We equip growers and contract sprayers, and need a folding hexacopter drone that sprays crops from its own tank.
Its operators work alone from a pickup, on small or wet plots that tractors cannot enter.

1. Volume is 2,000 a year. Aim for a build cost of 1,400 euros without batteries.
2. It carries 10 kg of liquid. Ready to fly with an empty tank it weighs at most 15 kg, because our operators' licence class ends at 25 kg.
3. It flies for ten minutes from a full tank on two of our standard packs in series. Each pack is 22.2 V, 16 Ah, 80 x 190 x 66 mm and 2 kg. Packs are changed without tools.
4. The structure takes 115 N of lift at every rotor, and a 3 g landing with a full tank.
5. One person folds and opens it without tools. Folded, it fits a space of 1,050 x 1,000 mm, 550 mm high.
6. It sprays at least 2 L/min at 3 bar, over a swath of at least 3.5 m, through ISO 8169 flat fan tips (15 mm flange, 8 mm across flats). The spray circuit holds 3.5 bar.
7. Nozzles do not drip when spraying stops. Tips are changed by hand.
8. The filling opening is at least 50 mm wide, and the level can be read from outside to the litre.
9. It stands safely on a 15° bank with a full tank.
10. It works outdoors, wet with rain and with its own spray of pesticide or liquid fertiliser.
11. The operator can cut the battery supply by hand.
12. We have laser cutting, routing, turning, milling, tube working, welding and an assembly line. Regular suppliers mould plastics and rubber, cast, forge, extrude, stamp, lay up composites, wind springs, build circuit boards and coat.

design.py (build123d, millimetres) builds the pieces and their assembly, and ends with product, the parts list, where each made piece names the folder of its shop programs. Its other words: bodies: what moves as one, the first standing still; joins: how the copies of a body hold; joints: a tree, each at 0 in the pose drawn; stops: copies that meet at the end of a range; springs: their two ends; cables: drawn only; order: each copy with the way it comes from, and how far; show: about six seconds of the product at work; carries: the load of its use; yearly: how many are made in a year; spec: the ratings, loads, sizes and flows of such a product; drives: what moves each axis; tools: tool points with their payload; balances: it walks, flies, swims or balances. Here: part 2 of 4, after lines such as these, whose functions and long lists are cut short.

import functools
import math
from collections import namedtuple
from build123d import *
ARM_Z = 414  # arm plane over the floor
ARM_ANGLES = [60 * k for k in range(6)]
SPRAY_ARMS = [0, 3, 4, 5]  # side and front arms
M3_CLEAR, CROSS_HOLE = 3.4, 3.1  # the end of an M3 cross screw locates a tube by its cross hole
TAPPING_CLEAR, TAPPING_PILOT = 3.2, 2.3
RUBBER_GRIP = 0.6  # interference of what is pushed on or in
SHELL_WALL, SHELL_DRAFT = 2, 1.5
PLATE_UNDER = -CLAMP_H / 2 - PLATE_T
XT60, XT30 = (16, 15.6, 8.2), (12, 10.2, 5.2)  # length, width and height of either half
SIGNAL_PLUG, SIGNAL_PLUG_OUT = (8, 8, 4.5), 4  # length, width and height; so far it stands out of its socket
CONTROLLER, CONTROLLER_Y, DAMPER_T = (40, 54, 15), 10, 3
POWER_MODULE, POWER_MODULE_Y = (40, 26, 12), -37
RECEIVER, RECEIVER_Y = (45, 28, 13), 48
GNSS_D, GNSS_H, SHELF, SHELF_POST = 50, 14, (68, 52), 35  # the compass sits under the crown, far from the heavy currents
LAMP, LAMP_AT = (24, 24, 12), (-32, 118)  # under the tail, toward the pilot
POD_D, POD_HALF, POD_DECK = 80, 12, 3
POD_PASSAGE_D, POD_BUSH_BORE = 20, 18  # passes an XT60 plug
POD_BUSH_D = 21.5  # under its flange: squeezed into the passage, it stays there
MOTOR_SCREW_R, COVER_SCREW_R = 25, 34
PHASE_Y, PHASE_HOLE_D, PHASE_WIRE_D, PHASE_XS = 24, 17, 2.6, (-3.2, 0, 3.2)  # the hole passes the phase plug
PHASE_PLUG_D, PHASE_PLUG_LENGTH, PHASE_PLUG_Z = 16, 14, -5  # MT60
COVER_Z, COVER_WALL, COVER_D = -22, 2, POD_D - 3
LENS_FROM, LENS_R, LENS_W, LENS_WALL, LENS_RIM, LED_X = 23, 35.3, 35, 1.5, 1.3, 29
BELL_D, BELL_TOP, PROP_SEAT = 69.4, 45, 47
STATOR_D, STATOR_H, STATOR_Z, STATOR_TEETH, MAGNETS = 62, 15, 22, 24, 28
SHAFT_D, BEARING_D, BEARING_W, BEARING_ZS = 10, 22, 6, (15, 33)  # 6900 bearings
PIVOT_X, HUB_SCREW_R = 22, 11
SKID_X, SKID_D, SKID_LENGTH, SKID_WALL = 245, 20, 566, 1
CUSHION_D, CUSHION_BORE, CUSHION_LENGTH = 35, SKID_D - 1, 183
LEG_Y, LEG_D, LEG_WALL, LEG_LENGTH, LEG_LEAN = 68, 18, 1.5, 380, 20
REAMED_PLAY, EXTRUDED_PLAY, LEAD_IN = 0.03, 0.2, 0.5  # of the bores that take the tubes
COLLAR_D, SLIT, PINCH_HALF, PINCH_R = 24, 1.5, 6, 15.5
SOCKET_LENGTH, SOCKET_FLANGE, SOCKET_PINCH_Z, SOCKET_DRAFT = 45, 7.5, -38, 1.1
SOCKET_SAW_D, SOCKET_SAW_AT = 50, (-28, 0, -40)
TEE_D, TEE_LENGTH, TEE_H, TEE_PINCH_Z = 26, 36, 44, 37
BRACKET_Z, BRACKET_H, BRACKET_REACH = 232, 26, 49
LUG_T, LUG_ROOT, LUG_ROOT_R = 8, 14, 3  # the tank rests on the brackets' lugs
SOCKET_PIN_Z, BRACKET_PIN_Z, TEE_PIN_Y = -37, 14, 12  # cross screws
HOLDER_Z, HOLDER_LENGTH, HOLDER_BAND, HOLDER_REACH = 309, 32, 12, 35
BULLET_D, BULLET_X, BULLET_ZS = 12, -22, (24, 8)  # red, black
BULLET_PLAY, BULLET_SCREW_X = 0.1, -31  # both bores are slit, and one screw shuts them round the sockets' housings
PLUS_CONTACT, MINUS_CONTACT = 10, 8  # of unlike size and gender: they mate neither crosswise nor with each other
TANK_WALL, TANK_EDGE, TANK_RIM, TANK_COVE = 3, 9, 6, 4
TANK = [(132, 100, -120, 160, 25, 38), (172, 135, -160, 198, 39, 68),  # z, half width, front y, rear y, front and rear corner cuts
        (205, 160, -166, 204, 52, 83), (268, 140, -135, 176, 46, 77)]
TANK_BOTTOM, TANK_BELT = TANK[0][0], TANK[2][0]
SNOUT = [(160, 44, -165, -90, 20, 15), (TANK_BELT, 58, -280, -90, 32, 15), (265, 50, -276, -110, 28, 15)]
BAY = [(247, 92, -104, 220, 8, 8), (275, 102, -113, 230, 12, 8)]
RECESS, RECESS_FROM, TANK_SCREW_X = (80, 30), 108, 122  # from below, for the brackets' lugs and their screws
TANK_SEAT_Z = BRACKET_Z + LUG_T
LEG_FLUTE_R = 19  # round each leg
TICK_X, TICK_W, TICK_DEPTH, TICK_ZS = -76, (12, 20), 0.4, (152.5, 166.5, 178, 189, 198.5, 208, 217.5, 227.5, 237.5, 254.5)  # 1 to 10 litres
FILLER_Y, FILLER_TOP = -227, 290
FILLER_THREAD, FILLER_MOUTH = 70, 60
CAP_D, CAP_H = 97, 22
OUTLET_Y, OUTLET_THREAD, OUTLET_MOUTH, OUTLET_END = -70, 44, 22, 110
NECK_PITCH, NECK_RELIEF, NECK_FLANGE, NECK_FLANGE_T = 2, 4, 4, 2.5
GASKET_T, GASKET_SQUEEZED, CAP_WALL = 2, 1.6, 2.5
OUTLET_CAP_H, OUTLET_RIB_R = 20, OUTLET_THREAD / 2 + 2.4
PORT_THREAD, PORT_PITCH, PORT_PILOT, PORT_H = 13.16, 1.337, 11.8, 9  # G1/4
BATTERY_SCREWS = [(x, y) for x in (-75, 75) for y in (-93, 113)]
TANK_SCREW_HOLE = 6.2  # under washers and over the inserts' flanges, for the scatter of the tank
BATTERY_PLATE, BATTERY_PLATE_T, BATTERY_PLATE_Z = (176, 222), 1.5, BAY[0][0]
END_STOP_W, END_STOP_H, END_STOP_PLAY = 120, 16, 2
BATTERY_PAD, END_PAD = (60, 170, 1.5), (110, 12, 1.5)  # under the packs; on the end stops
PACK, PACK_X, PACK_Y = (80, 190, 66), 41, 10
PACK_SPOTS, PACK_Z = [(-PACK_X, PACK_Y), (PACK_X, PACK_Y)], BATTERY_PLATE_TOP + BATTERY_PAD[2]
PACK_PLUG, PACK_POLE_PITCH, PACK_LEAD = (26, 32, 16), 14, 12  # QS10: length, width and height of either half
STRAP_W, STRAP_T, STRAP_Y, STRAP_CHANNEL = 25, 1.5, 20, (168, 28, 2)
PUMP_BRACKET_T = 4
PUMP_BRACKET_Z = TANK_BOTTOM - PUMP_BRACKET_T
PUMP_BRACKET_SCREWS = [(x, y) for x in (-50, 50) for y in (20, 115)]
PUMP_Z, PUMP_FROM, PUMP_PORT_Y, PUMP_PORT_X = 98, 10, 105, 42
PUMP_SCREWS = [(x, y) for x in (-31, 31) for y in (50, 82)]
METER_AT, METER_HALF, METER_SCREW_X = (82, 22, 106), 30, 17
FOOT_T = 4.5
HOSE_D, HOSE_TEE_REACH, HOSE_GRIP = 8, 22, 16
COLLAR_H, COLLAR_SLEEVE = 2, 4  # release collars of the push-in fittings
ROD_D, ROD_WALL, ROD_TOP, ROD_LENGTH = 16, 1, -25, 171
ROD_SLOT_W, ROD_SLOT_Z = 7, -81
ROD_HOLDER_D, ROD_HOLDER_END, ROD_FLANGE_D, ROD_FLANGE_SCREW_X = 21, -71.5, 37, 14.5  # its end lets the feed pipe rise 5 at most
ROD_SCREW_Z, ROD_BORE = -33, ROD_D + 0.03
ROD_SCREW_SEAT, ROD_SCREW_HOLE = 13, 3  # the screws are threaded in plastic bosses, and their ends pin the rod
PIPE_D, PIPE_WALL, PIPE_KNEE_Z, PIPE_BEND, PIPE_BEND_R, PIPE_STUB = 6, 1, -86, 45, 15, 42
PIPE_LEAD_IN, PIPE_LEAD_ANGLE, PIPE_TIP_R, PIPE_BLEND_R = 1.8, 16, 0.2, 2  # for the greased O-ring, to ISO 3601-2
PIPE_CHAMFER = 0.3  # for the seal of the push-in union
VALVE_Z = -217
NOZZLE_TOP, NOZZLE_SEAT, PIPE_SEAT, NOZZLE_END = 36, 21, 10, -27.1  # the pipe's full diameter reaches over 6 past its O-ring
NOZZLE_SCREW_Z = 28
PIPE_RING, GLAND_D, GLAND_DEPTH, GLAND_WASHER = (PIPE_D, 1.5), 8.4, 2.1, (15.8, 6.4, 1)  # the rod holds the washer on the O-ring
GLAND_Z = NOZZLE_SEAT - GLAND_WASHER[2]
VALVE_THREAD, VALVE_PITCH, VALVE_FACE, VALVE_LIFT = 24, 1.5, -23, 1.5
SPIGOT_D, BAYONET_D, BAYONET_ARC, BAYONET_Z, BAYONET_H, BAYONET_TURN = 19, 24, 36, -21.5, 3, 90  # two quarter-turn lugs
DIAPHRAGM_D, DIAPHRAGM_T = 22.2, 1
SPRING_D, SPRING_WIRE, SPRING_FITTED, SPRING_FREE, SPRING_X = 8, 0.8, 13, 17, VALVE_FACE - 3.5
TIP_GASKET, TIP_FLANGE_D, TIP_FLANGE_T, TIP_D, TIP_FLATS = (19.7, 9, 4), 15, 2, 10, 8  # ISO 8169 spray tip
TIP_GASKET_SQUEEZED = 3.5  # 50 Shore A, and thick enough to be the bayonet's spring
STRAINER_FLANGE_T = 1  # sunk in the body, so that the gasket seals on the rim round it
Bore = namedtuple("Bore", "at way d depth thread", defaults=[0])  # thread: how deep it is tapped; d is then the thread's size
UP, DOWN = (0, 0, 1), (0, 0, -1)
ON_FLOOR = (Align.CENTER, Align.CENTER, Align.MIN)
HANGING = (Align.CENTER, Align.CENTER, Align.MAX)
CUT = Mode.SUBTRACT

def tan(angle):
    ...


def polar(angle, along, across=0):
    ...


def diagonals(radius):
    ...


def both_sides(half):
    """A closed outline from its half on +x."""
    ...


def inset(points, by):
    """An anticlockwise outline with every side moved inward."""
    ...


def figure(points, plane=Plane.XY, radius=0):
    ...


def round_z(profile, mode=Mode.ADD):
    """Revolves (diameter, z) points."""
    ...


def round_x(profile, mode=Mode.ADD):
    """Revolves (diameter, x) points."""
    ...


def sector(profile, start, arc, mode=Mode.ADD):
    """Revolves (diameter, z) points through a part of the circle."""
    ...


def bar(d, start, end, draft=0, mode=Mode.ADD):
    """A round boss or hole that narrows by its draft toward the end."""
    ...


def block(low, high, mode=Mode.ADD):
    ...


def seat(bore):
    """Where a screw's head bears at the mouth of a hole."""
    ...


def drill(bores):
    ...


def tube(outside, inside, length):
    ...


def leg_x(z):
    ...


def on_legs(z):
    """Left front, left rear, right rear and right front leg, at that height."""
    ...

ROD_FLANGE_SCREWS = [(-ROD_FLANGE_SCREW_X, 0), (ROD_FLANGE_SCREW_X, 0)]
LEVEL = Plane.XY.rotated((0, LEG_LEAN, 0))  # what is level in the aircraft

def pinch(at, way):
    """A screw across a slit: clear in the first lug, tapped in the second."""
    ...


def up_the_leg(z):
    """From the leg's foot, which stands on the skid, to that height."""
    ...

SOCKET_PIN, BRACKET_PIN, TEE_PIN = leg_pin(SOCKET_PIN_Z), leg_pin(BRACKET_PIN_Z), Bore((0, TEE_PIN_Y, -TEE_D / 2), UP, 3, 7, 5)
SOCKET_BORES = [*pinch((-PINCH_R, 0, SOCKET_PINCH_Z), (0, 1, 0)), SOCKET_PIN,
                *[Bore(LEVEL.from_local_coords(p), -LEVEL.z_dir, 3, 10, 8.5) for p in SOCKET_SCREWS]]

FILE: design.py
TEE_BORES = [*[bore for y in (-PINCH_R, PINCH_R) for bore in pinch((0, y, TEE_PINCH_Z), (-1, 0, 0))], TEE_PIN]
LUG_BORE = Bore(LEVEL.from_local_coords((TANK_SCREW_X - leg_x(BRACKET_Z), 0)), LEVEL.z_dir, TANK_SCREW_HOLE, LUG_T + 1)
BRACKET_BORES = [*[bore for z in (1, 15) for bore in pinch((PINCH_R, 0, z), (0, 1, 0))], BRACKET_PIN, LUG_BORE]
HOLDER_BORES = [*pinch((PINCH_R, 0, HOLDER_LENGTH - HOLDER_BAND / 2), (0, 1, 0)), *[Bore((BULLET_X, -PINCH_HALF, z), (0, 1, 0), BULLET_D, 13) for z in BULLET_ZS]]
SOCKET_LOCKS = [Bore((BULLET_SCREW_X, 0, 0), UP, M3_CLEAR, BULLET_ZS[0] - 0.5), Bore((BULLET_SCREW_X, 0, HOLDER_LENGTH), DOWN, 3, 11.5, 10)]
LEG_BORES = [Bore((0, LEG_D / 2, z), (0, -1, 0), CROSS_HOLE, 3) for z in (up_the_leg(BRACKET_Z) + BRACKET_PIN_Z, up_the_leg(ARM_Z + PLATE_UNDER) + SOCKET_PIN_Z)]
SKID_BORES = [Bore((0, SKID_D / 2, SKID_LENGTH / 2 + y + TEE_PIN_Y), (0, -1, 0), CROSS_HOLE, 3) for y in (-LEG_Y, LEG_Y)]
LEG_BORE, SKID_BORE = LEG_D + REAMED_PLAY, SKID_D + REAMED_PLAY
SOCKET_PLAN = [(13.5, -6), (13.5, 6), (-1, 22), (-13, 22), (-31, 6), (-31, -6), (-13, -22), (-1, -22)]


def leg_socket_form():
    with BuildPart() as part:
        bar(COLLAR_D + 1.2, (0, 0, 10), (0, 0, -SOCKET_LENGTH), draft=SOCKET_DRAFT)
        with BuildSketch(Plane.XY.offset(10)):
            with Locations((-12, 0)):
                RectangleRounded(18, 2 * (PINCH_HALF + (10 - SOCKET_PINCH_Z) * tan(SOCKET_DRAFT)), 2)
        extrude(amount=-10 - SOCKET_LENGTH, taper=SOCKET_DRAFT)
        split(bisect_by=LEVEL, keep=Keep.BOTTOM)
        loft([figure(SOCKET_PLAN, LEVEL, 4), figure(inset(SOCKET_PLAN, 0.3), Plane(Pos(0, 0, -SOCKET_FLANGE) * LEVEL.location), 3.7)])
    return part.part


def make_leg_socket():
    with BuildPart() as part:
        add(leg_socket_form())
        round_z([(0, 10), (LEG_BORE, 10), (LEG_BORE, LEAD_IN - SOCKET_LENGTH), (LEG_BORE + 2 * LEAD_IN, -SOCKET_LENGTH), (0, -SOCKET_LENGTH)], CUT)
        with Locations(SOCKET_SAW_AT):
            Cylinder(SOCKET_SAW_D / 2, SLIT, rotation=(90, 0, 0), mode=CUT)
        drill(SOCKET_BORES)
    return part.part


def skid_tee_form():
    with BuildPart() as part:
        bar(TEE_D, (0, -TEE_LENGTH / 2, 0), (0, TEE_LENGTH / 2, 0))
        bar(COLLAR_D, (0, 0, 0), (0, 0, TEE_H))
        with BuildSketch(Plane.YZ):
            with Locations((0, TEE_PINCH_Z)):
                SlotCenterToCenter(2 * PINCH_R, 9)
        extrude(amount=PINCH_HALF, both=True, taper=2)
    return part.part


def make_skid_tee():
    """Bonded and pinned on the skid; slit from the top, so that two screws grip the leg."""
    with BuildPart() as part:
        add(skid_tee_form())
        with Locations(Plane.XZ.offset(TEE_LENGTH / 2)):
            CounterSinkHole(SKID_BORE / 2, SKID_BORE / 2 + LEAD_IN, counter_sink_angle=90)
        round_z([(0, 0), (LEG_BORE, 0), (LEG_BORE, TEE_H - LEAD_IN), (LEG_BORE + 2 * LEAD_IN, TEE_H), (0, TEE_H)], CUT)
        Box(SLIT, 2 * TEE_LENGTH, TEE_H, align=ON_FLOOR, mode=CUT)
        drill(TEE_BORES)
    return part.part


def collar_section(reach):
    """An extrusion for what clamps on a leg: a collar, its ears outward and a fin inward."""
    with BuildSketch(mode=Mode.PRIVATE) as sketch:
        Circle(COLLAR_D / 2)
        with Locations((-reach, 0)):
            Rectangle(reach + PINCH_R + 4, 2 * PINCH_HALF, align=(Align.MIN, Align.CENTER))
        fillet(sketch.vertices(), 1.5)
        Circle((LEG_D + EXTRUDED_PLAY) / 2, mode=CUT)
    return sketch.sketch


def slit_ears():
    block((0, -SLIT / 2, -50), (30, SLIT / 2, 50), CUT)


def over_the_lug(by=0):
    """The room that is milled out of the bracket's fin, as (x, z) corners, moved in by so much."""
    tip, root = -BRACKET_REACH - 10, -LUG_ROOT
    rise = LUG_T / math.cos(math.radians(LEG_LEAN))
    return inset([(tip, rise - tip * tan(LEG_LEAN)), (root, rise - root * tan(LEG_LEAN)), (root, 60), (tip, 60)], by)


def make_tank_bracket():
    with BuildPart() as part:
        extrude(collar_section(BRACKET_REACH), 50, both=True)
        split(bisect_by=LEVEL)
        split(bisect_by=LEVEL.offset(BRACKET_H), keep=Keep.BOTTOM)
        extrude(figure(over_the_lug(), Plane.XZ, LUG_ROOT_R), COLLAR_D, both=True, mode=CUT)
        slit_ears()
        drill(BRACKET_BORES)
    return part.part


def make_plug_holder():
    with BuildPart() as part:
        extrude(collar_section(HOLDER_REACH), HOLDER_LENGTH)
        block((-COLLAR_D / 2 - 1, -20, 0), (30, 20, HOLDER_LENGTH - HOLDER_BAND), CUT)
        slit_ears()
        for z in BULLET_ZS:
            block((-HOLDER_REACH, -20, z - SLIT / 2), (BULLET_X, 20, z + SLIT / 2), CUT)
        drill(HOLDER_BORES + SOCKET_LOCKS)
    return part.part


def make_leg():
    with BuildPart() as part:
        add(tube(LEG_D, LEG_D - 2 * LEG_WALL, LEG_LENGTH))
        chamfer(part.edges().filter_by(GeomType.CIRCLE).group_by(SortBy.RADIUS)[-1], LEAD_IN)
        drill(LEG_BORES)
    return part.part


def make_skid():
    with BuildPart() as part:
        add(tube(SKID_D, SKID_D - 2 * SKID_WALL, SKID_LENGTH))
        drill(SKID_BORES)
    return part.part


def make_skid_cushion():
    return tube(CUSHION_D, CUSHION_BORE, CUSHION_LENGTH)


def make_skid_plug():
    stem = SKID_D - 2 * SKID_WALL + RUBBER_GRIP
    with BuildPart() as part:
        round_z([(0, 3), (CUSHION_D - 0.5, 3), (CUSHION_D - 0.5, 0), (stem, 0), (stem, -13), (stem - 2, -15), (11, -15), (10.5, 0), (0, 0)])
        fillet(part.edges().filter_by(GeomType.CIRCLE).sort_by(Axis.Z)[-1], 2.5)
    return part.part


# ---- Tank
TANK_SCREWS = [(side * TANK_SCREW_X, side * y) for side in (1, -1) for y in (-LEG_Y, LEG_Y)]
Insert = namedtuple("Insert", "d outside pitch length flange pocket")  # it cuts its outer thread in the smaller pocket
BRACKET_INSERT, PLATE_INSERT, INSERT_FLANGE_T = Insert(5, 8, 1, 11, 11, 7), Insert(4, 6.5, 0.75, 9, 9, 5.7), 1
BRACKET_POCKETS = [Bore((x, y, TANK_SEAT_Z), UP, BRACKET_INSERT.pocket, BRACKET_INSERT.length + 1) for x, y in TANK_SCREWS]
PLATE_POCKETS = [Bore((x, y, z), inward, PLATE_INSERT.pocket, PLATE_INSERT.length + 1)
                 for screws, z, inward in ((BATTERY_SCREWS, BATTERY_PLATE_Z, DOWN), (PUMP_BRACKET_SCREWS, TANK_BOTTOM, UP)) for x, y in screws]


def faceted(rows, radius, grow=0):
    """A solid through eight-sided levels, with rounded edges, moved out all round by grow."""
    low, high = rows[0][0] + radius, rows[-1][0] - radius
    with BuildPart() as part:
        loft([figure(inset(both_sides([(w - a, front), (w, front + a), (w, rear - b), (w - b, rear)]), radius), Plane.XY.offset(min(max(z, low), high)))
              for z, w, front, rear, a, b in rows], ruled=True)
        offset(amount=radius + grow, kind=Kind.ARC)
    return part.part


def insert_pocket(pocket, flange, wall):
    """A blind pocket with a seat for the flange, or with a wall the boss that the skin forms round it."""
    d, depth, mouth, step = pocket.d + 2 * wall, pocket.depth + wall, flange + 0.5 + 1.5 * wall, -INSERT_FLANGE_T - wall
    with BuildPart() as part:
        round_z([(0, 1), (mouth, 1), (mouth, step + 0.3 * wall), (d, step - 0.2 * wall), (d, -depth), (0, -depth)])
        if wall:
            fillet(part.edges().sort_by(Axis.Z)[0], wall)
    return part.part


def lug_recesses(wall=0):
    with BuildPart() as recess:
        with BuildSketch(Plane.XY.offset(TANK_SEAT_Z + wall)):
            RectangleRounded(RECESS[0] + 2 * wall, RECESS[1] + 2 * wall, 8 + wall)
        extrude(amount=TANK_BOTTOM - TANK_SEAT_Z, taper=-2)
        fillet(recess.edges().group_by(Axis.Z)[-1], 2 + wall)
    return [place * recess.part for place in GridLocations(2 * RECESS_FROM + RECESS[0], 2 * LEG_Y, 2, 2)]


def leg_flutes(wall=0):
    return [place * tube(2 * (LEG_FLUTE_R + wall), 0, 80) for place in on_legs(TANK_BELT)]


def litre_ticks(wall=0):
    """A ledge in the front wall for each litre, longer for every fifth, that opens as the mould does; or with a wall the beads behind them."""
    hull = faceted(TANK, TANK_EDGE)
    with BuildPart() as part:
        for litres, z in enumerate(TICK_ZS, 1):
            y = min(at.Y for at, _ in hull.find_intersection_points(Axis((TICK_X, 0, z), (0, 1, 0)))) + TICK_DEPTH
            away, half = math.copysign(6, z - TANK_BELT), TICK_W[litres % 5 == 0] / 2
            if wall:
                bar(2 * wall, (TICK_X - half, y, z), (TICK_X + half, y, z))
            else:
                extrude(figure([(y, z), (y - 0.2, z + away), (y - 3, z + away), (y - 3, z)], Plane.YZ.offset(TICK_X)), half, both=True)
    return part.part


@functools.cache
def tank_form(wall=0):
    """The tank as a solid, or with a wall the room inside it."""
    hull, snout, bay = faceted(TANK, TANK_EDGE, -wall), faceted(SNOUT, TANK_EDGE, -wall), faceted(BAY, 3, wall)
    recesses, flutes, ticks, floor = lug_recesses(wall), leg_flutes(wall), litre_ticks(wall), BATTERY_PLATE_Z - wall
    with BuildPart() as part:
        add(hull)
        add(snout)
        fillet(part.edges(Select.NEW), TANK_COVE + wall)
        add([bay, *recesses], mode=CUT)
        fillet(part.edges(Select.NEW), TANK_RIM - wall)
        add(flutes, mode=CUT)
        fillet(part.edges(Select.NEW), TANK_COVE - wall)
        add(ticks, mode=CUT)
        with BuildSketch(Plane.XY.offset(floor - STRAP_CHANNEL[2])), Locations((0, STRAP_Y)):
            RectangleRounded(STRAP_CHANNEL[0] + 0.8 * wall, STRAP_CHANNEL[1] + 0.8 * wall, 2 + 0.4 * wall)
        extrude(amount=STRAP_CHANNEL[2], taper=-45, mode=CUT)
        for pockets, brass in ((BRACKET_POCKETS, BRACKET_INSERT), (PLATE_POCKETS, PLATE_INSERT)):
            with Locations(*[seat(pocket) for pocket in pockets]):
                add(insert_pocket(pockets[0], brass.flange, wall), mode=CUT)
    return part.part


FILLER_BORE = Bore((0, FILLER_Y, SNOUT[-1][0]), DOWN, FILLER_MOUTH + 4, TANK_WALL + 2)
OUTLET_BORE = Bore((0, OUTLET_Y, TANK_BOTTOM), UP, OUTLET_MOUTH + 3, TANK_WALL + 2)


def make_tank():
    with BuildPart() as part:
        add(tank_form())
        add(tank_form(TANK_WALL), mode=CUT)
        drill([FILLER_BORE, OUTLET_BORE])
    return part.part


Neck = namedtuple("Neck", "thread height spigot mouth")
FILLER_NECK = Neck(FILLER_THREAD, FILLER_TOP - FILLER_BORE.at[2], FILLER_BORE.d - 0.1, FILLER_MOUTH)
OUTLET_NECK = Neck(OUTLET_THREAD, TANK_BOTTOM - OUTLET_END, OUTLET_BORE.d - 0.1, OUTLET_MOUTH)


def threaded_neck(thread, height, spigot, mouth):
    """Its flange is spin-welded to the tank, whose mould cannot release a thread"""
    root, flange, start = thread - 3, thread + 2 * NECK_FLANGE, NECK_FLANGE_T + NECK_RELIEF
    with BuildPart() as part:
        round_z([(mouth, -TANK_WALL), (spigot - 1, -TANK_WALL), (spigot, 0.5 - TANK_WALL), (spigot, 0), (flange, 0), (flange, NECK_FLANGE_T),
                 (root, NECK_FLANGE_T), (root, start), (thread, start), (thread, height - 1.5), (thread - 3, height), (mouth, height)])
    return part.part


def make_filler_neck():
    return threaded_neck(*FILLER_NECK)


def make_outlet_neck():
    return threaded_neck(*OUTLET_NECK)


FILLER_RIM = CAP_WALL - CAP_H
FILLER_SKIRT_H = -FILLER_RIM - 2
CAP_CORE, CAP_GROOVE = 2.8, 0.4  # as moulded the bore is so much under the thread; its relief is so much over it
CAP_THREAD_Z = GASKET_SQUEEZED + NECK_RELIEF


def cap_thread(thread, mouth):
    start, end = math.copysign(GASKET_SQUEEZED, mouth), math.copysign(CAP_THREAD_Z, mouth)
    round_z([(0, start), (thread + CAP_GROOVE, start), (thread + CAP_GROOVE, end), (thread, end), (thread, mouth), (0, mouth)], CUT)


def filler_cap_form():
    """z = 0 is the face that presses the gasket."""
    core = FILLER_THREAD - CAP_CORE
    with BuildPart() as part:
        round_z([(0, CAP_WALL), (CAP_D - 6, CAP_WALL), (CAP_D - 1, 0), (CAP_D, FILLER_RIM), (CAP_D - 6, FILLER_RIM), (CAP_D - 7, 0),
                 (FILLER_THREAD + 5.8, 0), (FILLER_THREAD + 5.4, -FILLER_SKIRT_H), (core + 0.35, -FILLER_SKIRT_H), (core, 0), (0, 0)])
        round_z([(22, CAP_WALL), (23, CAP_WALL + 1), (26, CAP_WALL + 1), (27, CAP_WALL)])  # guard ring round the vent
        for k in range(10):  # finger scallops
            x, y = polar(36 * k + 18, CAP_D / 2 + 28.5)
            bar(60.6, (x, y, CAP_WALL + 1), (x, y, FILLER_RIM - 1), draft=1.5, mode=CUT)
        Hole(6 / 2)
    return part.part


def make_filler_cap():
    with BuildPart() as part:
        add(filler_cap_form())
        cap_thread(FILLER_THREAD, -FILLER_SKIRT_H)
    return part.part


def outlet_cap_form():
    """z = 0 is the face that presses the gasket"""
    core = OUTLET_THREAD - CAP_CORE
    with BuildPart() as part:
        round_z([(PORT_PILOT - 0.5, -PORT_H), (19.5, -PORT_H), (20, -CAP_WALL), (OUTLET_THREAD + 3, -CAP_WALL), (OUTLET_THREAD + 5, -1),
                 (OUTLET_THREAD + 5.5, OUTLET_CAP_H), (core + 0.4, OUTLET_CAP_H), (core, 0), (PORT_PILOT - 0.2, 0)])
        for k in range(12):  # grip ribs
            x, y = polar(30 * k, OUTLET_RIB_R)
            bar(3, (x, y, OUTLET_CAP_H), (x, y, 0), draft=0.8)
    return part.part


def make_outlet_cap():
    with BuildPart() as part:
        add(outlet_cap_form())
        cap_thread(OUTLET_THREAD, OUTLET_CAP_H)
        Hole(PORT_THREAD / 2)
    return part.part


FILLER_GASKET = (FILLER_THREAD - CAP_CORE + RUBBER_GRIP, FILLER_MOUTH - 2, GASKET_T)
OUTLET_GASKET = (OUTLET_THREAD - CAP_CORE, 31, GASKET_T)


def make_filler_gasket():
    return tube(*FILLER_GASKET)


def make_outlet_gasket():
    return tube(*OUTLET_GASKET)


END_STOP_BEND = PACK[1] / 2 + END_STOP_PLAY - BATTERY_PLATE_T  # from the packs' middle; the bends' radius is the thickness


def battery_plate_outline(tab_reach):
    with BuildSketch(mode=Mode.PRIVATE) as sketch:
        with Locations((0, PACK_Y)):
            RectangleRounded(*BATTERY_PLATE, 10)
            with GridLocations(0, 2 * (END_STOP_BEND + 18), 1, 2):  # bend reliefs
                Rectangle(END_STOP_W + 6, 40, mode=CUT)
            Rectangle(END_STOP_W, 2 * tab_reach)
        for side in (1, -1):  # herringbone slots
            with Locations((side * 38, PACK_Y)), GridLocations(0, 20, 1, 8):
                SlotOverall(56, 7, rotation=side * 25, mode=CUT)
            with Locations((side * (PACK_X + PACK[0] / 2 + 1), STRAP_Y)):
                SlotOverall(STRAP_W + 6, 5, rotation=90, mode=CUT)
        with Locations(*BATTERY_SCREWS):
            Circle(TANK_SCREW_HOLE / 2, mode=CUT)
    return sketch.sketch

def make_battery_plate():
    """Its ends are bent up as stops for the packs"""
    t, inner = BATTERY_PLATE_T, END_STOP_BEND + BATTERY_PLATE_T
    with BuildPart() as part:
        extrude(battery_plate_outline(END_STOP_BEND), t)
        with BuildSketch(Plane.YZ), Locations((PACK_Y, END_STOP_H)):
            RectangleRounded(2 * (inner + t), 2 * END_STOP_H, 2 * t)
            RectangleRounded(2 * inner, 2 * (END_STOP_H - t), t, mode=CUT)
            Rectangle(2 * END_STOP_BEND, 2 * END_STOP_H, mode=CUT)
            Rectangle(2 * (inner + t), END_STOP_H, align=(Align.CENTER, Align.MIN), mode=CUT)
        extrude(amount=END_STOP_W / 2, both=True)
    return part.part


METER_SCREWS = [(METER_AT[0] + side * METER_SCREW_X, METER_AT[1] + side * 17) for side in (1, -1)]
PUMP_BRACKET_BORES = [Bore((x, y, 0), UP, 3, PUMP_BRACKET_T + 3, PUMP_BRACKET_T + 1.5) for x, y in PUMP_SCREWS + METER_SCREWS]


def pump_bracket_outline():
    with BuildSketch(mode=Mode.PRIVATE) as sketch:
        add(figure([(-58, 12), (45, 12), (58, -3), (107, -3), (107, 47), (58, 62), (58, 123), (-58, 123)], radius=6))
        with Locations((0, 68)):
            RectangleRounded(44, 84, 8, mode=CUT)
        with Locations(*PUMP_BRACKET_SCREWS):
            Circle(TANK_SCREW_HOLE / 2, mode=CUT)
    return sketch.sketch


def make_pump_bracket():
    with BuildPart() as part:
        extrude(pump_bracket_outline(), PUMP_BRACKET_T)
        drill(PUMP_BRACKET_BORES)
    return part.part


# ---- Drop rods and nozzles
ROD_HOLDER_BORES = [Bore((0, ROD_SCREW_SEAT, ROD_SCREW_Z), (0, -1, 0), TAPPING_PILOT, 8)]
ROD_BORES = [Bore((0, ROD_D / 2, ROD_SCREW_Z), (0, -1, 0), ROD_SCREW_HOLE, 3), Bore((-ROD_D / 2, 0, VALVE_Z + NOZZLE_SCREW_Z), (1, 0, 0), ROD_SCREW_HOLE, 3)]
PIPE_KNEE = Pos(0, 0, PIPE_KNEE_Z) * Rot(0, -PIPE_BEND, 0)


def rod_holder_form():
    with BuildPart() as part:
        round_z([(0, COVER_Z), (ROD_FLANGE_D, COVER_Z), (ROD_FLANGE_D - 0.4, ROD_TOP), (ROD_HOLDER_D + 2, ROD_TOP), (ROD_HOLDER_D + 1, ROD_TOP - 1),
                 (ROD_HOLDER_D, ROD_HOLDER_END + 1), (ROD_HOLDER_D - 1.5, ROD_HOLDER_END), (0, ROD_HOLDER_END)])
        with BuildSketch(Plane.XY.offset(ROD_TOP)), Locations((0, ROD_SCREW_SEAT + 0.1)):  # screw boss
            RectangleRounded(7.4, 6, 0.8, align=(Align.CENTER, Align.MAX))
        extrude(amount=ROD_SCREW_Z - ROD_TOP - 3.6, taper=1)
        with Locations(*ROD_FLANGE_SCREWS):
            Hole(TAPPING_CLEAR / 2)
    return part.part


def make_rod_holder():
    with BuildPart() as part:
        add(rod_holder_form())
        round_z([(0, COVER_Z), (ROD_BORE, COVER_Z), (ROD_BORE, ROD_HOLDER_END + 0.5), (ROD_BORE + 1, ROD_HOLDER_END), (0, ROD_HOLDER_END)], CUT)
        drill(ROD_HOLDER_BORES)
    return part.part


def make_drop_rod():
    with BuildPart() as part:
        with Locations((0, 0, ROD_TOP - ROD_LENGTH)):
            add(tube(ROD_D, ROD_D - 2 * ROD_WALL, ROD_LENGTH))
        with BuildSketch(Plane.YZ):  # the feed pipe slides down this slot
            SlotCenterPoint((0, ROD_TOP), (0, ROD_SLOT_Z), ROD_SLOT_W)
        extrude(amount=-ROD_D, mode=CUT)
        drill(ROD_BORES)
    return part.part


PIPE_FOOT = VALVE_Z + PIPE_SEAT
PIPE_TIP_D = PIPE_D - 2 * PIPE_LEAD_IN * tan(PIPE_LEAD_ANGLE)


def make_feed_pipe():
    """Its tapered foot is narrower than the O-ring in its gland, and opens it without an edge."""
    bore, start = PIPE_D / 2 - PIPE_WALL, (0, 0, PIPE_FOOT + 2 * PIPE_LEAD_IN)
    with BuildPart() as part:
        with BuildLine() as path:
            FilletPolyline(start, PIPE_KNEE.position, (PIPE_KNEE * Pos(0, 0, PIPE_STUB)).position, radius=PIPE_BEND_R)
        with BuildSketch(Plane(start)):
            Circle(PIPE_D / 2)
            Circle(bore, mode=CUT)
        sweep(path=path.line)
        chamfer(part.faces().sort_by(Axis.Z)[-1].outer_wire().edges(), PIPE_CHAMFER)
        with BuildSketch(Plane.XZ) as foot, Locations((0, PIPE_FOOT)):
            Polygon((bore, 0), (PIPE_TIP_D / 2, 0), (PIPE_D / 2, PIPE_LEAD_IN), (PIPE_D / 2, 2 * PIPE_LEAD_IN), (bore, 2 * PIPE_LEAD_IN), align=None)
            fillet(foot.vertices().group_by(Axis.Y)[1], PIPE_BLEND_R)
            fillet(foot.vertices().group_by(Axis.X)[1], PIPE_TIP_R)
        revolve(axis=Axis.Z)
    return part.part


NOZZLE_INLET = [(0, NOZZLE_TOP), (ROD_D + 0.6, NOZZLE_TOP), (ROD_D + 0.24, GLAND_Z), (GLAND_D + 0.8, GLAND_Z), (GLAND_D, GLAND_Z - 0.4),
                (GLAND_D, GLAND_Z - GLAND_DEPTH), (PIPE_D + 0.3, GLAND_Z - GLAND_DEPTH), (PIPE_D + 0.2, PIPE_SEAT), (4.2, PIPE_SEAT), (4, 6), (0, 6)]
NOZZLE_OUTLET = [(0, NOZZLE_END), (TIP_FLANGE_D + 0.4, NOZZLE_END), (TIP_FLANGE_D + 0.3, NOZZLE_END + STRAINER_FLANGE_T),
                 (11.8, NOZZLE_END + STRAINER_FLANGE_T), (11.4, -12), (4.4, -9), (4, 0), (0, 0)]
VALVE_CHAMBER = [(8, VALVE_FACE), (18, VALVE_FACE), (17.4, -1), (14.4, 4), (8.6, 4)]


def valve_passages():
    """The ring chamber from the inlet to the diaphragm, and the bore from the seat to the outlet, which runs down inside a web."""
    with BuildPart() as part:
        round_x(VALVE_CHAMBER)
        extrude(figure([(-4.3, -4), (6, -4.2), (6, 4.2), (-4.3, 4)], radius=1.5), -12, mode=CUT)
        bar(4.8, (VALVE_FACE, 0, 0), (3, 0, 0), draft=0.6)
    return part.part


def make_nozzle_body():
    with BuildPart() as part:
        round_x([(0, VALVE_FACE), (VALVE_THREAD - 2.4, VALVE_FACE), (VALVE_THREAD - 2, VALVE_FACE + 1.8), (VALVE_THREAD, VALVE_FACE + 2.3),
                 (VALVE_THREAD, 0), (19, 7), (0, 7.5)])
        round_z([(0, NOZZLE_TOP), (20, NOZZLE_TOP), (20, GLAND_Z - 1.5), (12.5, 15), (11, 10), (11, -6), (SPIGOT_D, -11), (SPIGOT_D, NOZZLE_END + 0.5),
                 (SPIGOT_D - 1, NOZZLE_END), (0, NOZZLE_END)])
        for angle in (0, 180):
            sector([(SPIGOT_D - 2, BAYONET_Z), (BAYONET_D, BAYONET_Z), (BAYONET_D, BAYONET_Z - BAYONET_H + 1), (SPIGOT_D - 2, BAYONET_Z - BAYONET_H - 0.4)],
                   angle - BAYONET_ARC / 2, BAYONET_ARC)
        bar(8, (-8, 0, NOZZLE_SCREW_Z), (-ROD_SCREW_SEAT, 0, NOZZLE_SCREW_Z))
        round_z(NOZZLE_INLET, CUT)
        round_z(NOZZLE_OUTLET, CUT)
        add(valve_passages(), mode=CUT)
        bar(TAPPING_PILOT, (-ROD_SCREW_SEAT, 0, NOZZLE_SCREW_Z), (0, 0, NOZZLE_SCREW_Z), draft=0.6, mode=CUT)
    return part.part


SPRING_SEAT = SPRING_X - SPRING_FITTED
VALVE_CAP_D, VALVE_RIB_D, VALVE_CAP_RIM, PLUNGER_D, PLUNGER_FLAT = 30, 34, VALVE_FACE + 9, 16.4, 7.5
VALVE_THREAD_FROM, VALVE_THREAD_TO = VALVE_FACE + 7.3, VALVE_FACE + 1.8
VALVE_CAP_ROOM = [(0, VALVE_CAP_RIM), (VALVE_THREAD + 0.5, VALVE_CAP_RIM), (VALVE_THREAD + 0.3, VALVE_THREAD_FROM), (VALVE_THREAD - 1.4, VALVE_THREAD_FROM),
                  (VALVE_THREAD - 1.6, VALVE_FACE - 0.85 * DIAPHRAGM_T), (17, VALVE_FACE - 0.85 * DIAPHRAGM_T),
                  (16.6, -30), (SPRING_D + 1, -36), (SPRING_D + 0.6, SPRING_SEAT),
                  (1.6, SPRING_SEAT), (1.5, SPRING_SEAT - 2), (0, SPRING_SEAT - 2)]  # dry, and vented at its end


def valve_cap_form():
    end = SPRING_SEAT - 2
    with BuildPart() as part:
        with BuildSketch(Plane.YZ.offset(VALVE_CAP_RIM)), PolarLocations(12, 10, start_angle=18):  # grip ribs
            Rectangle(12, 2.4)
        extrude(amount=end - VALVE_CAP_RIM, taper=0.8)
        round_x([(0, VALVE_CAP_RIM), (VALVE_RIB_D, VALVE_CAP_RIM), (VALVE_RIB_D - 0.6, -28), (19, end), (0, end)], Mode.INTERSECT)
        round_x([(0, VALVE_CAP_RIM), (VALVE_CAP_D, VALVE_CAP_RIM), (VALVE_CAP_D - 0.8, -26), (24, -28), (21.5, -34), (15, end), (0, end)])
        round_x(VALVE_CAP_ROOM, CUT)
    return part.part


def make_valve_cap():
    with BuildPart() as part:
        add(valve_cap_form())
        bar(VALVE_THREAD, (VALVE_THREAD_FROM, 0, 0), (VALVE_THREAD_TO, 0, 0), mode=CUT)
    return part.part


def make_valve_plunger():
    """Its spring holds the diaphragm on the seat against drips; the pump's pressure lifts both"""
    face, end = VALVE_FACE - DIAPHRAGM_T, SPRING_SEAT + VALVE_LIFT
    with BuildPart() as part:
        round_x([(0, face), (PLUNGER_D - 0.1, face), (PLUNGER_D, SPRING_X), (4.4, SPRING_X), (4, end), (0, end)])
        split(bisect_by=Plane.XZ.offset(-PLUNGER_FLAT))  # sinks the gate
    return part.part


def make_gland_washer():
    return tube(*GLAND_WASHER)


def make_valve_spring():
    return tube(SPRING_D, SPRING_D - 2 * SPRING_WIRE, SPRING_FITTED)


def make_valve_diaphragm():
    return tube(DIAPHRAGM_D, 0, DIAPHRAGM_T)


def make_tip_gasket():
    return tube(*TIP_GASKET)


TIP_GASKET_Z = NOZZLE_END - TIP_GASKET_SQUEEZED
TIP_Z = TIP_GASKET_Z - TIP_FLANGE_T
TIP_CAP_D, TIP_CAP_RIM, TIP_CAP_END, TIP_CAP_WINGS, WING_SHOULDER_Z = 30, -18, -39, 42, -24
TIP_CAP_ROOM = [(0, TIP_CAP_RIM), (SPIGOT_D + 1.6, TIP_CAP_RIM), (SPIGOT_D + 0.65, TIP_CAP_RIM - 0.5), (SPIGOT_D + 0.4, TIP_GASKET_Z),
                (TIP_FLANGE_D + 0.4, TIP_GASKET_Z), (TIP_FLANGE_D + 0.3, TIP_Z), (0, TIP_Z)]
BAYONET_STOP, BAYONET_ROOM_D = -BAYONET_ARC / 2 - 0.5, BAYONET_D + 1.2
SHUT_OFF = 3.2  # draft of the faces along which cavity and core meet
BAYONET_CAM = [(-12, 0), (-1, 0), (-0.4, -0.2), (1, -0.2), (12, 1.2)]  # along the ledge, rise: seat, detent and ramp
FAN_ANGLES = [(90 - ARM_ANGLES[k]) % 180 for k in SPRAY_ARMS]  # of the caps' slots: every fan lies across the line of flight


def bayonet_ways():
    """The two grooves by which the lugs go in."""
    with BuildPart() as part:
        for angle in (0, 180):
            low = BAYONET_Z - BAYONET_H - 1.5
            with BuildSketch(Plane.XY.offset(TIP_CAP_RIM).rotated((0, 0, angle + BAYONET_TURN))):
                Circle(BAYONET_ROOM_D / 2 + 0.25)
                Rectangle(BAYONET_D, BAYONET_D * tan(BAYONET_ARC / 2) + 0.8, align=(Align.MIN, Align.CENTER), mode=Mode.INTERSECT)
            extrude(amount=low - TIP_CAP_RIM, taper=1)
    return part.part


def bayonet_pocket():
    """The room in which a lug turns under its ledge as far as the stop; it is cored through the cap's shoulder."""
    middle = BAYONET_STOP + BAYONET_TURN / 2
    with BuildPart() as part:
        round_z([(SPIGOT_D + 0.7, TIP_CAP_RIM), (BAYONET_ROOM_D, TIP_CAP_RIM), (BAYONET_ROOM_D + 0.5, TIP_CAP_END), (SPIGOT_D - 1, TIP_CAP_END),
                 (SPIGOT_D - 0.7, TIP_GASKET_Z - 0.2)])
        for angle, side in ((BAYONET_STOP, 1), (BAYONET_STOP + BAYONET_TURN, -1)):
            split(bisect_by=Plane((0, 0, BAYONET_Z), z_dir=(*polar(angle, 0, side), -tan(SHUT_OFF))))
        ceiling = [(along, BAYONET_Z + rise) for along, rise in BAYONET_CAM]
        extrude(figure([(-12, TIP_CAP_END), (12, TIP_CAP_END), *reversed(ceiling)], Plane.YZ.rotated((0, 0, middle))), BAYONET_D, mode=Mode.INTERSECT)
    return part.part


def cap_wings(span, low):
    with BuildSketch(Plane.XY.offset(TIP_CAP_RIM), mode=Mode.PRIVATE) as wings:
        SlotOverall(span, 4, rotation=90)
    extrude(wings.sketch, low - TIP_CAP_RIM, taper=SHUT_OFF)


def nozzle_cap(fan_angle):
    """A quarter-turn cap whose slot takes the tip's flats. One mould makes the three kinds, with the slot's core turned."""
    ways, pocket = bayonet_ways(), bayonet_pocket()
    with BuildPart() as part:
        cap_wings(TIP_CAP_WINGS, TIP_CAP_END + 2)
        round_z([(TIP_CAP_D - 1, TIP_CAP_RIM), (TIP_CAP_WINGS + 1, TIP_CAP_RIM), (TIP_CAP_WINGS + 1, WING_SHOULDER_Z)], CUT)
        round_z([(0, TIP_CAP_RIM), (TIP_CAP_D, TIP_CAP_RIM), (TIP_CAP_D - 1, -28), (TIP_CAP_D - 2.5, -32), (18.4, -35.5), (17, TIP_CAP_END), (0, TIP_CAP_END)])
        round_z(TIP_CAP_ROOM, CUT)
        add(ways, mode=CUT)
        with PolarLocations(0, 2):
            add(pocket, mode=CUT)
        bar(13.4, (0, 0, TIP_CAP_END), (0, 0, TIP_Z - 2.8), draft=3, mode=CUT)
        with BuildSketch(Plane.XY.offset(TIP_Z)):
            Circle(TIP_D / 2 + 0.2)
            Rectangle(TIP_FLATS + 0.2, TIP_FLANGE_D, rotation=fan_angle, mode=Mode.INTERSECT)
        extrude(amount=-3, mode=CUT)
    return part.part


def make_nozzle_cap():
    return nozzle_cap(FAN_ANGLES[0])


def make_nozzle_cap_right():
    return nozzle_cap(FAN_ANGLES[2])


def make_nozzle_cap_left():
    return nozzle_cap(FAN_ANGLES[3])


# ---- Bought: 6215 outrunner motor and its controller
def make_motor_stator():
    low, high = BEARING_ZS
    with BuildPart() as part:
        round_z([(BEARING_D, POD_HALF), (66, POD_HALF), (66, 17), (56, 18), (27, 18), (27, 29), (38, 29), (38, STATOR_Z), (44, STATOR_Z),
                 (44, STATOR_Z + STATOR_H), (38, STATOR_Z + STATOR_H), (38, 32), (27, 32), (27, high + BEARING_W), (BEARING_D, high + BEARING_W),
                 (BEARING_D, high), (19.5, high), (19.5, low + BEARING_W), (BEARING_D, low + BEARING_W)])
        with Locations((0, 0, STATOR_Z)):
            with PolarLocations(25.5, STATOR_TEETH):
                Box(8, 2.6, STATOR_H, align=ON_FLOOR)
            with PolarLocations(STATOR_D / 2 - 1, STATOR_TEETH):
                Box(1.6, 6.2, STATOR_H, align=ON_FLOOR)
        with Locations((0, 0, POD_HALF)), PolarLocations(PHASE_Y + 1, 4):  # air inlets
            Box(21, 19, 6, align=ON_FLOOR, mode=CUT)
        with Locations((0, 0, POD_HALF + 1)), PolarLocations(33, 4, start_angle=45):
            Box(9, 17, 6, align=ON_FLOOR, mode=CUT)
        for x, y in diagonals(MOTOR_SCREW_R):
            bar(3, (x, y, POD_HALF), (x, y, 18), mode=CUT)
    return part.part


def make_motor_winding():
    with BuildPart() as part:
        with Locations((0, 0, STATOR_Z + STATOR_H / 2)), PolarLocations(25.6, STATOR_TEETH):
            Box(6.6, 5.6, STATOR_H + 5)
            Box(8, 2.6, STATOR_H, mode=CUT)
        round_z([(45, STATOR_Z - 3.5), (51, STATOR_Z - 3.5), (51, STATOR_Z - 2), (45, STATOR_Z - 2)])
    return part.part


def make_motor_bell():
    low, high = BEARING_ZS
    with BuildPart() as part:
        round_z([(0, low - 2), (13.4, low - 2), (13.4, low), (SHAFT_D, low), (SHAFT_D, high + BEARING_W), (13.4, high + BEARING_W), (13.4, 40.5),
                 (66.6, 40.5), (66.6, 17.6), (BELL_D, 17.6), (BELL_D, 40.5), (BELL_D - 2, 41), (BELL_D - 2, 42.5), (BELL_D, 43),
                 (BELL_D, BELL_TOP - 0.6), (BELL_D - 1.2, BELL_TOP), (36, BELL_TOP), (34, PROP_SEAT), (SHAFT_D - 0.04, PROP_SEAT),
                 (SHAFT_D - 0.04, PROP_SEAT + 4), (SHAFT_D - 2, PROP_SEAT + 5), (0, PROP_SEAT + 5)])
        with Locations((0, 0, 41.6)), PolarLocations(BELL_D / 2 - 2, 8):  # air outlets in the groove
            Box(7, 17, 1.6, mode=CUT)
        with Locations((0, 0, 41)), PolarLocations(BELL_D / 2 - 4.5, 8):
            Box(2, 17, 2, mode=CUT)
        for x, y in diagonals(HUB_SCREW_R):
            bar(3, (x, y, PROP_SEAT), (x, y, 40), mode=CUT)
    return part.part


def make_motor_magnets():
    with BuildPart() as part:
        with BuildSketch(Plane.XY.offset(STATOR_Z)):
            Circle(66.6 / 2)
            Circle(STATOR_D / 2 + 0.4, mode=CUT)
            with PolarLocations(STATOR_D / 2 + 0.8, MAGNETS):
                Rectangle(2, 1, mode=CUT)
        extrude(amount=STATOR_H)
    return part.part


def make_bearing_inner_ring():
    return tube(13.8, SHAFT_D, BEARING_W)


def make_bearing_outer_ring():
    return tube(BEARING_D, 14.4, BEARING_W)


def make_phase_bung():
    """It comes on the motor's leads, and seals their hole."""
    with BuildPart() as part:
        bar(PHASE_HOLE_D + 1, (0, PHASE_Y, POD_HALF), (0, PHASE_Y, POD_HALF - POD_DECK), draft=3)
        bar(PHASE_HOLE_D + 1.5, (0, PHASE_Y, POD_HALF), (0, PHASE_Y, POD_HALF + 1))
        with Locations(*[(x, PHASE_Y) for x in PHASE_XS]):
            Hole(PHASE_WIRE_D / 2)
    return part.part


def phase_key(shrink=0):
    """The three-cornered section of the phase connector, where its halves meet."""
    corners = inset([polar(120 * k + 90, PHASE_PLUG_D / 2 + 4) for k in range(3)], shrink)
    return figure(corners, Plane((0, 0, PHASE_PLUG_Z), x_dir=(1, 0, 0), z_dir=(0, 1, 0)), 4 - shrink)


def make_phase_plug():
    with BuildPart() as part:
        extrude(phase_key(), PHASE_PLUG_LENGTH)
        extrude(phase_key(0.82), PHASE_PLUG_LENGTH / 2, mode=CUT)
    return part.part


ESC_Z, ESC_T, ESC_TERMINAL_X = 3, 1.6, -26


def make_speed_controller():
    top = ESC_Z + ESC_T
    with BuildPart() as part:
        with BuildSketch(Plane.XY.offset(ESC_Z)):
            Circle(58 / 2)
            with Locations((LED_X, 0)):
                Circle(5)
            with Locations(*diagonals(MOTOR_SCREW_R)):  # the motor screws and their key pass here
                Circle(9 / 2, mode=CUT)
            with Locations((0, PHASE_Y)):
                Circle(PHASE_HOLE_D / 2, mode=CUT)
        extrude(amount=ESC_T)
        block((-13, -13, top), (13, 13, POD_HALF - POD_DECK))  # heat spreader over the transistors
        block((ESC_TERMINAL_X, -9, -7), (ESC_TERMINAL_X + 7, 9, ESC_Z))
        for x in (-13, 13):  # capacitors
            bar(10, (x, -12, ESC_Z - 4.5), (x, 10, ESC_Z - 4.5))
        block((-3, -12, PHASE_PLUG_Z), (3, -1, ESC_Z))
        extrude(phase_key(), -12)
        extrude(phase_key(0.8), PHASE_PLUG_LENGTH / 2)
    return part.part


def make_navigation_led():
    with BuildPart() as part:
        Cylinder(5 / 2, 8.6, align=HANGING)
        fillet(part.edges().sort_by(Axis.Z)[0], 2.3)
        Cylinder(5.8 / 2, 1, align=HANGING)
    return part.part


# ---- Bought: supply and avionics
def case(size, radius=3, edge=1):
    with BuildPart() as part:
        with BuildSketch():
            RectangleRounded(size[0], size[1], radius)
        extrude(amount=size[2])
        fillet(part.edges().group_by(Axis.Z)[-1], edge)
    return part.part


def make_battery_pack():
    return case(PACK, 7, 2)


def make_battery_pad():
    return case(BATTERY_PAD, 5, 0.3)


def make_end_pad():
    return case(END_PAD, 2, 0.3)


def make_battery_strap():
    half, top = PACK_X + PACK[0] / 2, PACK_Z + PACK[2] - BATTERY_PLATE_Z
    with BuildPart() as part:
        with BuildSketch(Plane.XZ), Locations((0, top / 2)):
            RectangleRounded(2 * (half + STRAP_T), top + 2 * STRAP_T, 2 + STRAP_T)
            RectangleRounded(2 * half, top, 2, mode=CUT)
        extrude(amount=STRAP_W / 2, both=True)
        block((30, -STRAP_W / 2 - 3, top), (48, STRAP_W / 2 + 3, top + 4))  # buckle
    return part.part


def keyed(size, shrink=0):
    """A connector's section, keyed by two cut corners."""
    _, w, h = size
    return figure(inset([(-w / 2, 0), (w / 2 - h / 3, 0), (w / 2, h / 3), (w / 2, 2 * h / 3), (w / 2 - h / 3, h), (-w / 2, h)], shrink), Plane.YZ)


def controller_socket(angle, across, z):
    return Rot(0, 0, angle) * Pos(CONTROLLER[angle // 90 % 2] / 2, across, z)


THROTTLE_SOCKETS = [controller_socket(angle, across, 8.5) for angle, across in ((0, -5), (0, 12), (180, -12), (180, 5), (180, 18), (0, -18))]
PUMP_SOCKET, LAMP_SOCKET, METER_SOCKET = [controller_socket(90, across, 8.5) for across in (-10, 0, 10)]
SUPPLY_SOCKET = controller_socket(0, -18, 2)
GNSS_SOCKET, RADIO_SOCKET = [Pos(x, y, CONTROLLER[2]) * Rot(0, -90, 0) for x, y in ((10, -6), (-4, 6))]
SIGNAL_SOCKETS = [*THROTTLE_SOCKETS, PUMP_SOCKET, LAMP_SOCKET, METER_SOCKET, SUPPLY_SOCKET, GNSS_SOCKET, RADIO_SOCKET]


def make_flight_controller():
    with BuildPart() as socket:
        extrude(keyed(SIGNAL_PLUG, 0.02), SIGNAL_PLUG_OUT - SIGNAL_PLUG[0])
    with BuildPart() as part:
        add(case(CONTROLLER))
        with Locations(*SIGNAL_SOCKETS):
            add(socket.part, mode=CUT)
    return part.part


def make_signal_plug():
    with BuildPart() as part:
        extrude(keyed(SIGNAL_PLUG), SIGNAL_PLUG_OUT)
        extrude(keyed(SIGNAL_PLUG), SIGNAL_PLUG_OUT - SIGNAL_PLUG[0])
    return part.part


def make_damping_pad():
    with BuildPart() as part:
        Box(CONTROLLER[0] - 4, CONTROLLER[1] - 4, DAMPER_T, align=ON_FLOOR)
    return part.part


def make_power_module():
    return case(POWER_MODULE)


def make_radio_receiver():
    return case(RECEIVER)


def make_satellite_module():
    with BuildPart() as part:
        Cylinder(GNSS_D / 2, GNSS_H, align=ON_FLOOR)
        fillet(part.edges().group_by(Axis.Z)[-1], 5)
    return part.part


def make_status_lamp():
    return case(LAMP)


def xt_half(size, is_plug):
    """A two-pole connector. The halves meet at x = 0."""
    length = size[0]
    with BuildPart() as part:
        extrude(keyed(size), length if is_plug else -length)
        extrude(keyed(size, 0.8 + 0.02 * is_plug), length / 2, mode=CUT if is_plug else Mode.ADD)
    return part.part


def make_pack_socket():
    return xt_half(PACK_PLUG, False)


def make_pack_plug():
    return xt_half(PACK_PLUG, True)


def make_arm_socket():
    return xt_half(XT60, False)


def make_arm_plug():
    return xt_half(XT60, True)


def make_accessory_socket():
    return xt_half(XT30, False)


def make_accessory_plug():
    return xt_half(XT30, True)


BULLET_FACE, BULLET_SOCKET_END, BULLET_PLUG_END, BULLET_PIN = -8, 20, -34, 11


def bullet_socket(contact, reach):
    """The half in the holder. Its contact is a bore so deep, or if negative a pin."""
    barrel = BULLET_D - BULLET_PLAY
    with BuildPart() as part:
        round_z([(contact, BULLET_FACE), (BULLET_D + 2, BULLET_FACE), (BULLET_D + 2, -PINCH_HALF), (barrel, -PINCH_HALF), (barrel, 14),
                 (BULLET_D - 1.5, BULLET_SOCKET_END), (0, BULLET_SOCKET_END), (0, BULLET_FACE + reach), (contact, BULLET_FACE + reach)])
    return part.part


def bullet_plug(contact, reach):
    """The half on the harness. Its contact is a pin so long, or if negative a bore."""
    with BuildPart() as part:
        round_z([(0, BULLET_FACE + reach), (contact, BULLET_FACE + reach), (contact, BULLET_FACE), (BULLET_D + 2, BULLET_FACE), (BULLET_D + 2, -26),
                 (BULLET_D - 1.5, BULLET_PLUG_END), (0, BULLET_PLUG_END)])
    return part.part


def make_plus_socket():
    return bullet_socket(PLUS_CONTACT + 0.04, -BULLET_PIN)


def make_plus_plug():
    return bullet_plug(PLUS_CONTACT, -BULLET_PIN - 1)


def make_minus_socket():
    return bullet_socket(MINUS_CONTACT, BULLET_PIN + 1)


def make_minus_plug():
    return bullet_plug(MINUS_CONTACT + 0.04, BULLET_PIN)


def lead_grommet(hole, bore):
    with BuildPart() as part:
        round_z([(bore, -2), (hole + 5, -2), (hole + 5, 0), (hole, 0), (hole, SHELL_WALL), (hole + 2.5, SHELL_WALL), (hole - 0.5, SHELL_WALL + 2),
                 (bore, SHELL_WALL + 2)])
    return part.part


def make_pod_bush():
    with BuildPart() as part:
        round_x([(POD_BUSH_BORE, -1.5), (25, -1.5), (25, 0), (POD_BUSH_D, 0), (POD_BUSH_D - 16 * tan(2), 8), (POD_BUSH_BORE, 8)])
    return part.part


# ---- Bought: pump and plumbing
def make_pump():
    foot = PUMP_BRACKET_Z - PUMP_Z
    with BuildPart() as part:
        bar(48, (0, PUMP_FROM, 0), (0, 50, 0))
        for y in range(PUMP_FROM + 4, 42, 6):  # cooling fins
            bar(51, (0, y, 0), (0, y + 2, 0))
        with BuildSketch(Plane.XZ.offset(-46)):
            RectangleRounded(48, 2 * (foot - FOOT_T), 6)
        extrude(amount=-44)
        with BuildSketch(Plane.XZ.offset(-90)):
            RectangleRounded(54, 48, 9)
        extrude(amount=-34)
        for x, z in diagonals(26):  # head screws
            bar(6, (x, 124, z), (x, 126, z))
        bar(20, (0, 124, 0), (0, 133, 0))  # pressure return valve
        block((-36, 44, foot - FOOT_T), (36, 88, foot))
        for side, hose in ((1, 12), (-1, 8)):
            bar(hose + 8, (0, PUMP_PORT_Y, 0), (side * PUMP_PORT_X, PUMP_PORT_Y, 0))
            bar(hose + 0.2, (side * 6, PUMP_PORT_Y, 0), (side * PUMP_PORT_X, PUMP_PORT_Y, 0), mode=CUT)
        for d, start, end in ((43, PUMP_FROM + 3, 45), (8.05, 45, 84), (28, 59, 75)):
            bar(d, (0, start, 0), (0, end, 0), mode=CUT)
        with Locations(*PUMP_SCREWS):
            Hole(M3_CLEAR / 2)
    return part.part


def make_pump_rotor():
    with BuildPart() as part:
        bar(41, (0, PUMP_FROM + 3.2, 0), (0, 44.8, 0))
        bar(8, (0, 40, 0), (0, 83.8, 0))
        bar(22, (0, 62, 1.5), (0, 72, 1.5))  # eccentric
    return part.part


def make_flow_meter():
    x, y, z = METER_AT
    with BuildPart() as part:
        bar(34, (x, y, z - 12), (x, y, PUMP_BRACKET_Z))
        bar(20, (x, y - METER_HALF, z), (x, y + METER_HALF, z))
        with BuildSketch(Plane.XY.offset(PUMP_BRACKET_Z)):
            SlotCenterPoint((x, y), METER_SCREWS[0], 10)
            with Locations(*METER_SCREWS):
                Circle(M3_CLEAR / 2, mode=CUT)
        extrude(amount=-FOOT_T)
        bar(12.2, (x, y - METER_HALF, z), (x, y + METER_HALF, z), mode=CUT)
    return part.part


ELBOW_TUBE = 12  # tube outside diameter
ELBOW_D = 13.16  # thread diameter, major
ELBOW_PITCH = 1.337  # thread pitch
ELBOW_LT = 7  # thread length
ELBOW_HEX = 16  # width across flats
ELBOW_HEX_H = 5.5  # height of the hexagon
ELBOW_BODY = 21  # body diameter
ELBOW_AXIS_H = 17.5  # height of the tube's axis over the seat
ELBOW_REACH = 30  # from the thread's axis to the collar's end
ELBOW_COLLAR = 3  # height of the release collar over the body
ELBOW_INSERT = 23  # depth that the tube goes in, from the collar's end
ELBOW_ORIFICE = 8.4  # narrowest bore


def make_elbow_stud():
    """The captive seal under its hexagon is not drawn"""
    with BuildPart() as stud:
        with BuildSketch():
            RegularPolygon(ELBOW_HEX / 2, 6, major_radius=False)
        extrude(amount=ELBOW_HEX_H)
        Cylinder(ELBOW_D / 2, ELBOW_LT, align=(Align.CENTER, Align.CENTER, Align.MAX))
        chamfer(stud.faces().sort_by(Axis.Z)[0].edges(), ELBOW_PITCH * 0.6)
        Cylinder(ELBOW_ORIFICE / 2 + 1, ELBOW_HEX_H + 4, align=(Align.CENTER, Align.CENTER, Align.MIN))  # the body swivels on this
        Cylinder(ELBOW_ORIFICE / 2, 80, mode=Mode.SUBTRACT)
    return stud.part


def make_elbow_body():
    up, out = (Align.CENTER, Align.CENTER, Align.MIN), (0, 90, 0)
    with BuildPart() as body:
        with Locations((0, 0, ELBOW_HEX_H + 0.1)):
            Cylinder(ELBOW_BODY / 2, ELBOW_AXIS_H - ELBOW_HEX_H - 0.1, align=up)
        with Locations(Location((0, 0, ELBOW_AXIS_H), out)):
            Cylinder(ELBOW_BODY / 2, ELBOW_REACH - ELBOW_COLLAR, align=up)
            Sphere(ELBOW_BODY / 2)
        chamfer(body.faces().sort_by(Axis.X)[-1].edges(), 0.6)
        with Locations((0, 0, ELBOW_HEX_H)):
            Cylinder(ELBOW_ORIFICE / 2 + 1.05, 4.1, align=up, mode=Mode.SUBTRACT)
            Cylinder(ELBOW_ORIFICE / 2, ELBOW_AXIS_H - ELBOW_HEX_H, align=up, mode=Mode.SUBTRACT)
        with Locations(Location((0, 0, ELBOW_AXIS_H), out)):
            Cylinder(ELBOW_ORIFICE / 2, ELBOW_REACH, align=up, mode=Mode.SUBTRACT)
        with Locations(Location((ELBOW_REACH - ELBOW_INSERT, 0, ELBOW_AXIS_H), out)):
            Cylinder(ELBOW_TUBE / 2 + 0.1, ELBOW_INSERT, align=up, mode=Mode.SUBTRACT)  # the tube stops here
        with Locations(Location((ELBOW_REACH - ELBOW_COLLAR - 6, 0, ELBOW_AXIS_H), out)):
            Cylinder(ELBOW_TUBE / 2 + 1, 6, align=up, mode=Mode.SUBTRACT)  # room for the collar's sleeve
    return body.part


def make_elbow_collar():
    up, out, x = (Align.CENTER, Align.CENTER, Align.MIN), (0, 90, 0), ELBOW_REACH - ELBOW_COLLAR
    with BuildPart() as collar:
        with Locations(Location((x - 4.5, 0, ELBOW_AXIS_H), out)):
            Cylinder(ELBOW_TUBE / 2 + 0.95, 4.5 + ELBOW_COLLAR, align=up)
        with Locations(Location((x + 1.1, 0, ELBOW_AXIS_H), out)):
            Cylinder(ELBOW_TUBE / 2 + 2, ELBOW_COLLAR - 1.1, align=up)
        chamfer(collar.faces().sort_by(Axis.X)[-1].edges(), 0.3)
        with Locations(Location((x, 0, ELBOW_AXIS_H), out)):
            Cylinder(ELBOW_TUBE / 2 + 0.1, 20, mode=Mode.SUBTRACT)
    return collar.part


def release_collar(hose):
    """Its sleeve, which opens the claws, points to -z."""
    with BuildPart() as part:
        round_z([(hose + 0.2, -COLLAR_SLEEVE), (hose + 2.04, -COLLAR_SLEEVE), (hose + 2.04, 0), (hose + 6.5, 0), (hose + 6.5, COLLAR_H), (hose + 0.2, COLLAR_H)])
    return part.part


def make_hose_tee():
    reach = HOSE_TEE_REACH - COLLAR_H
    with BuildPart() as part:
        bar(15, (-reach, 0, 0), (reach, 0, 0))
        bar(14.6, (0, 0, 0), (0, reach, 0))
        bar(6, (-reach, 0, 0), (reach, 0, 0), mode=CUT)
        bar(5.8, (0, 0, 0), (0, reach, 0), mode=CUT)
        for angle in (0, 90, 180):
            bar(HOSE_D + 0.2, polar(angle, reach), polar(angle, HOSE_TEE_REACH - HOSE_GRIP), mode=CUT)
            bar(HOSE_D + 2, polar(angle, reach), polar(angle, reach - COLLAR_SLEEVE), mode=CUT)
    return part.part
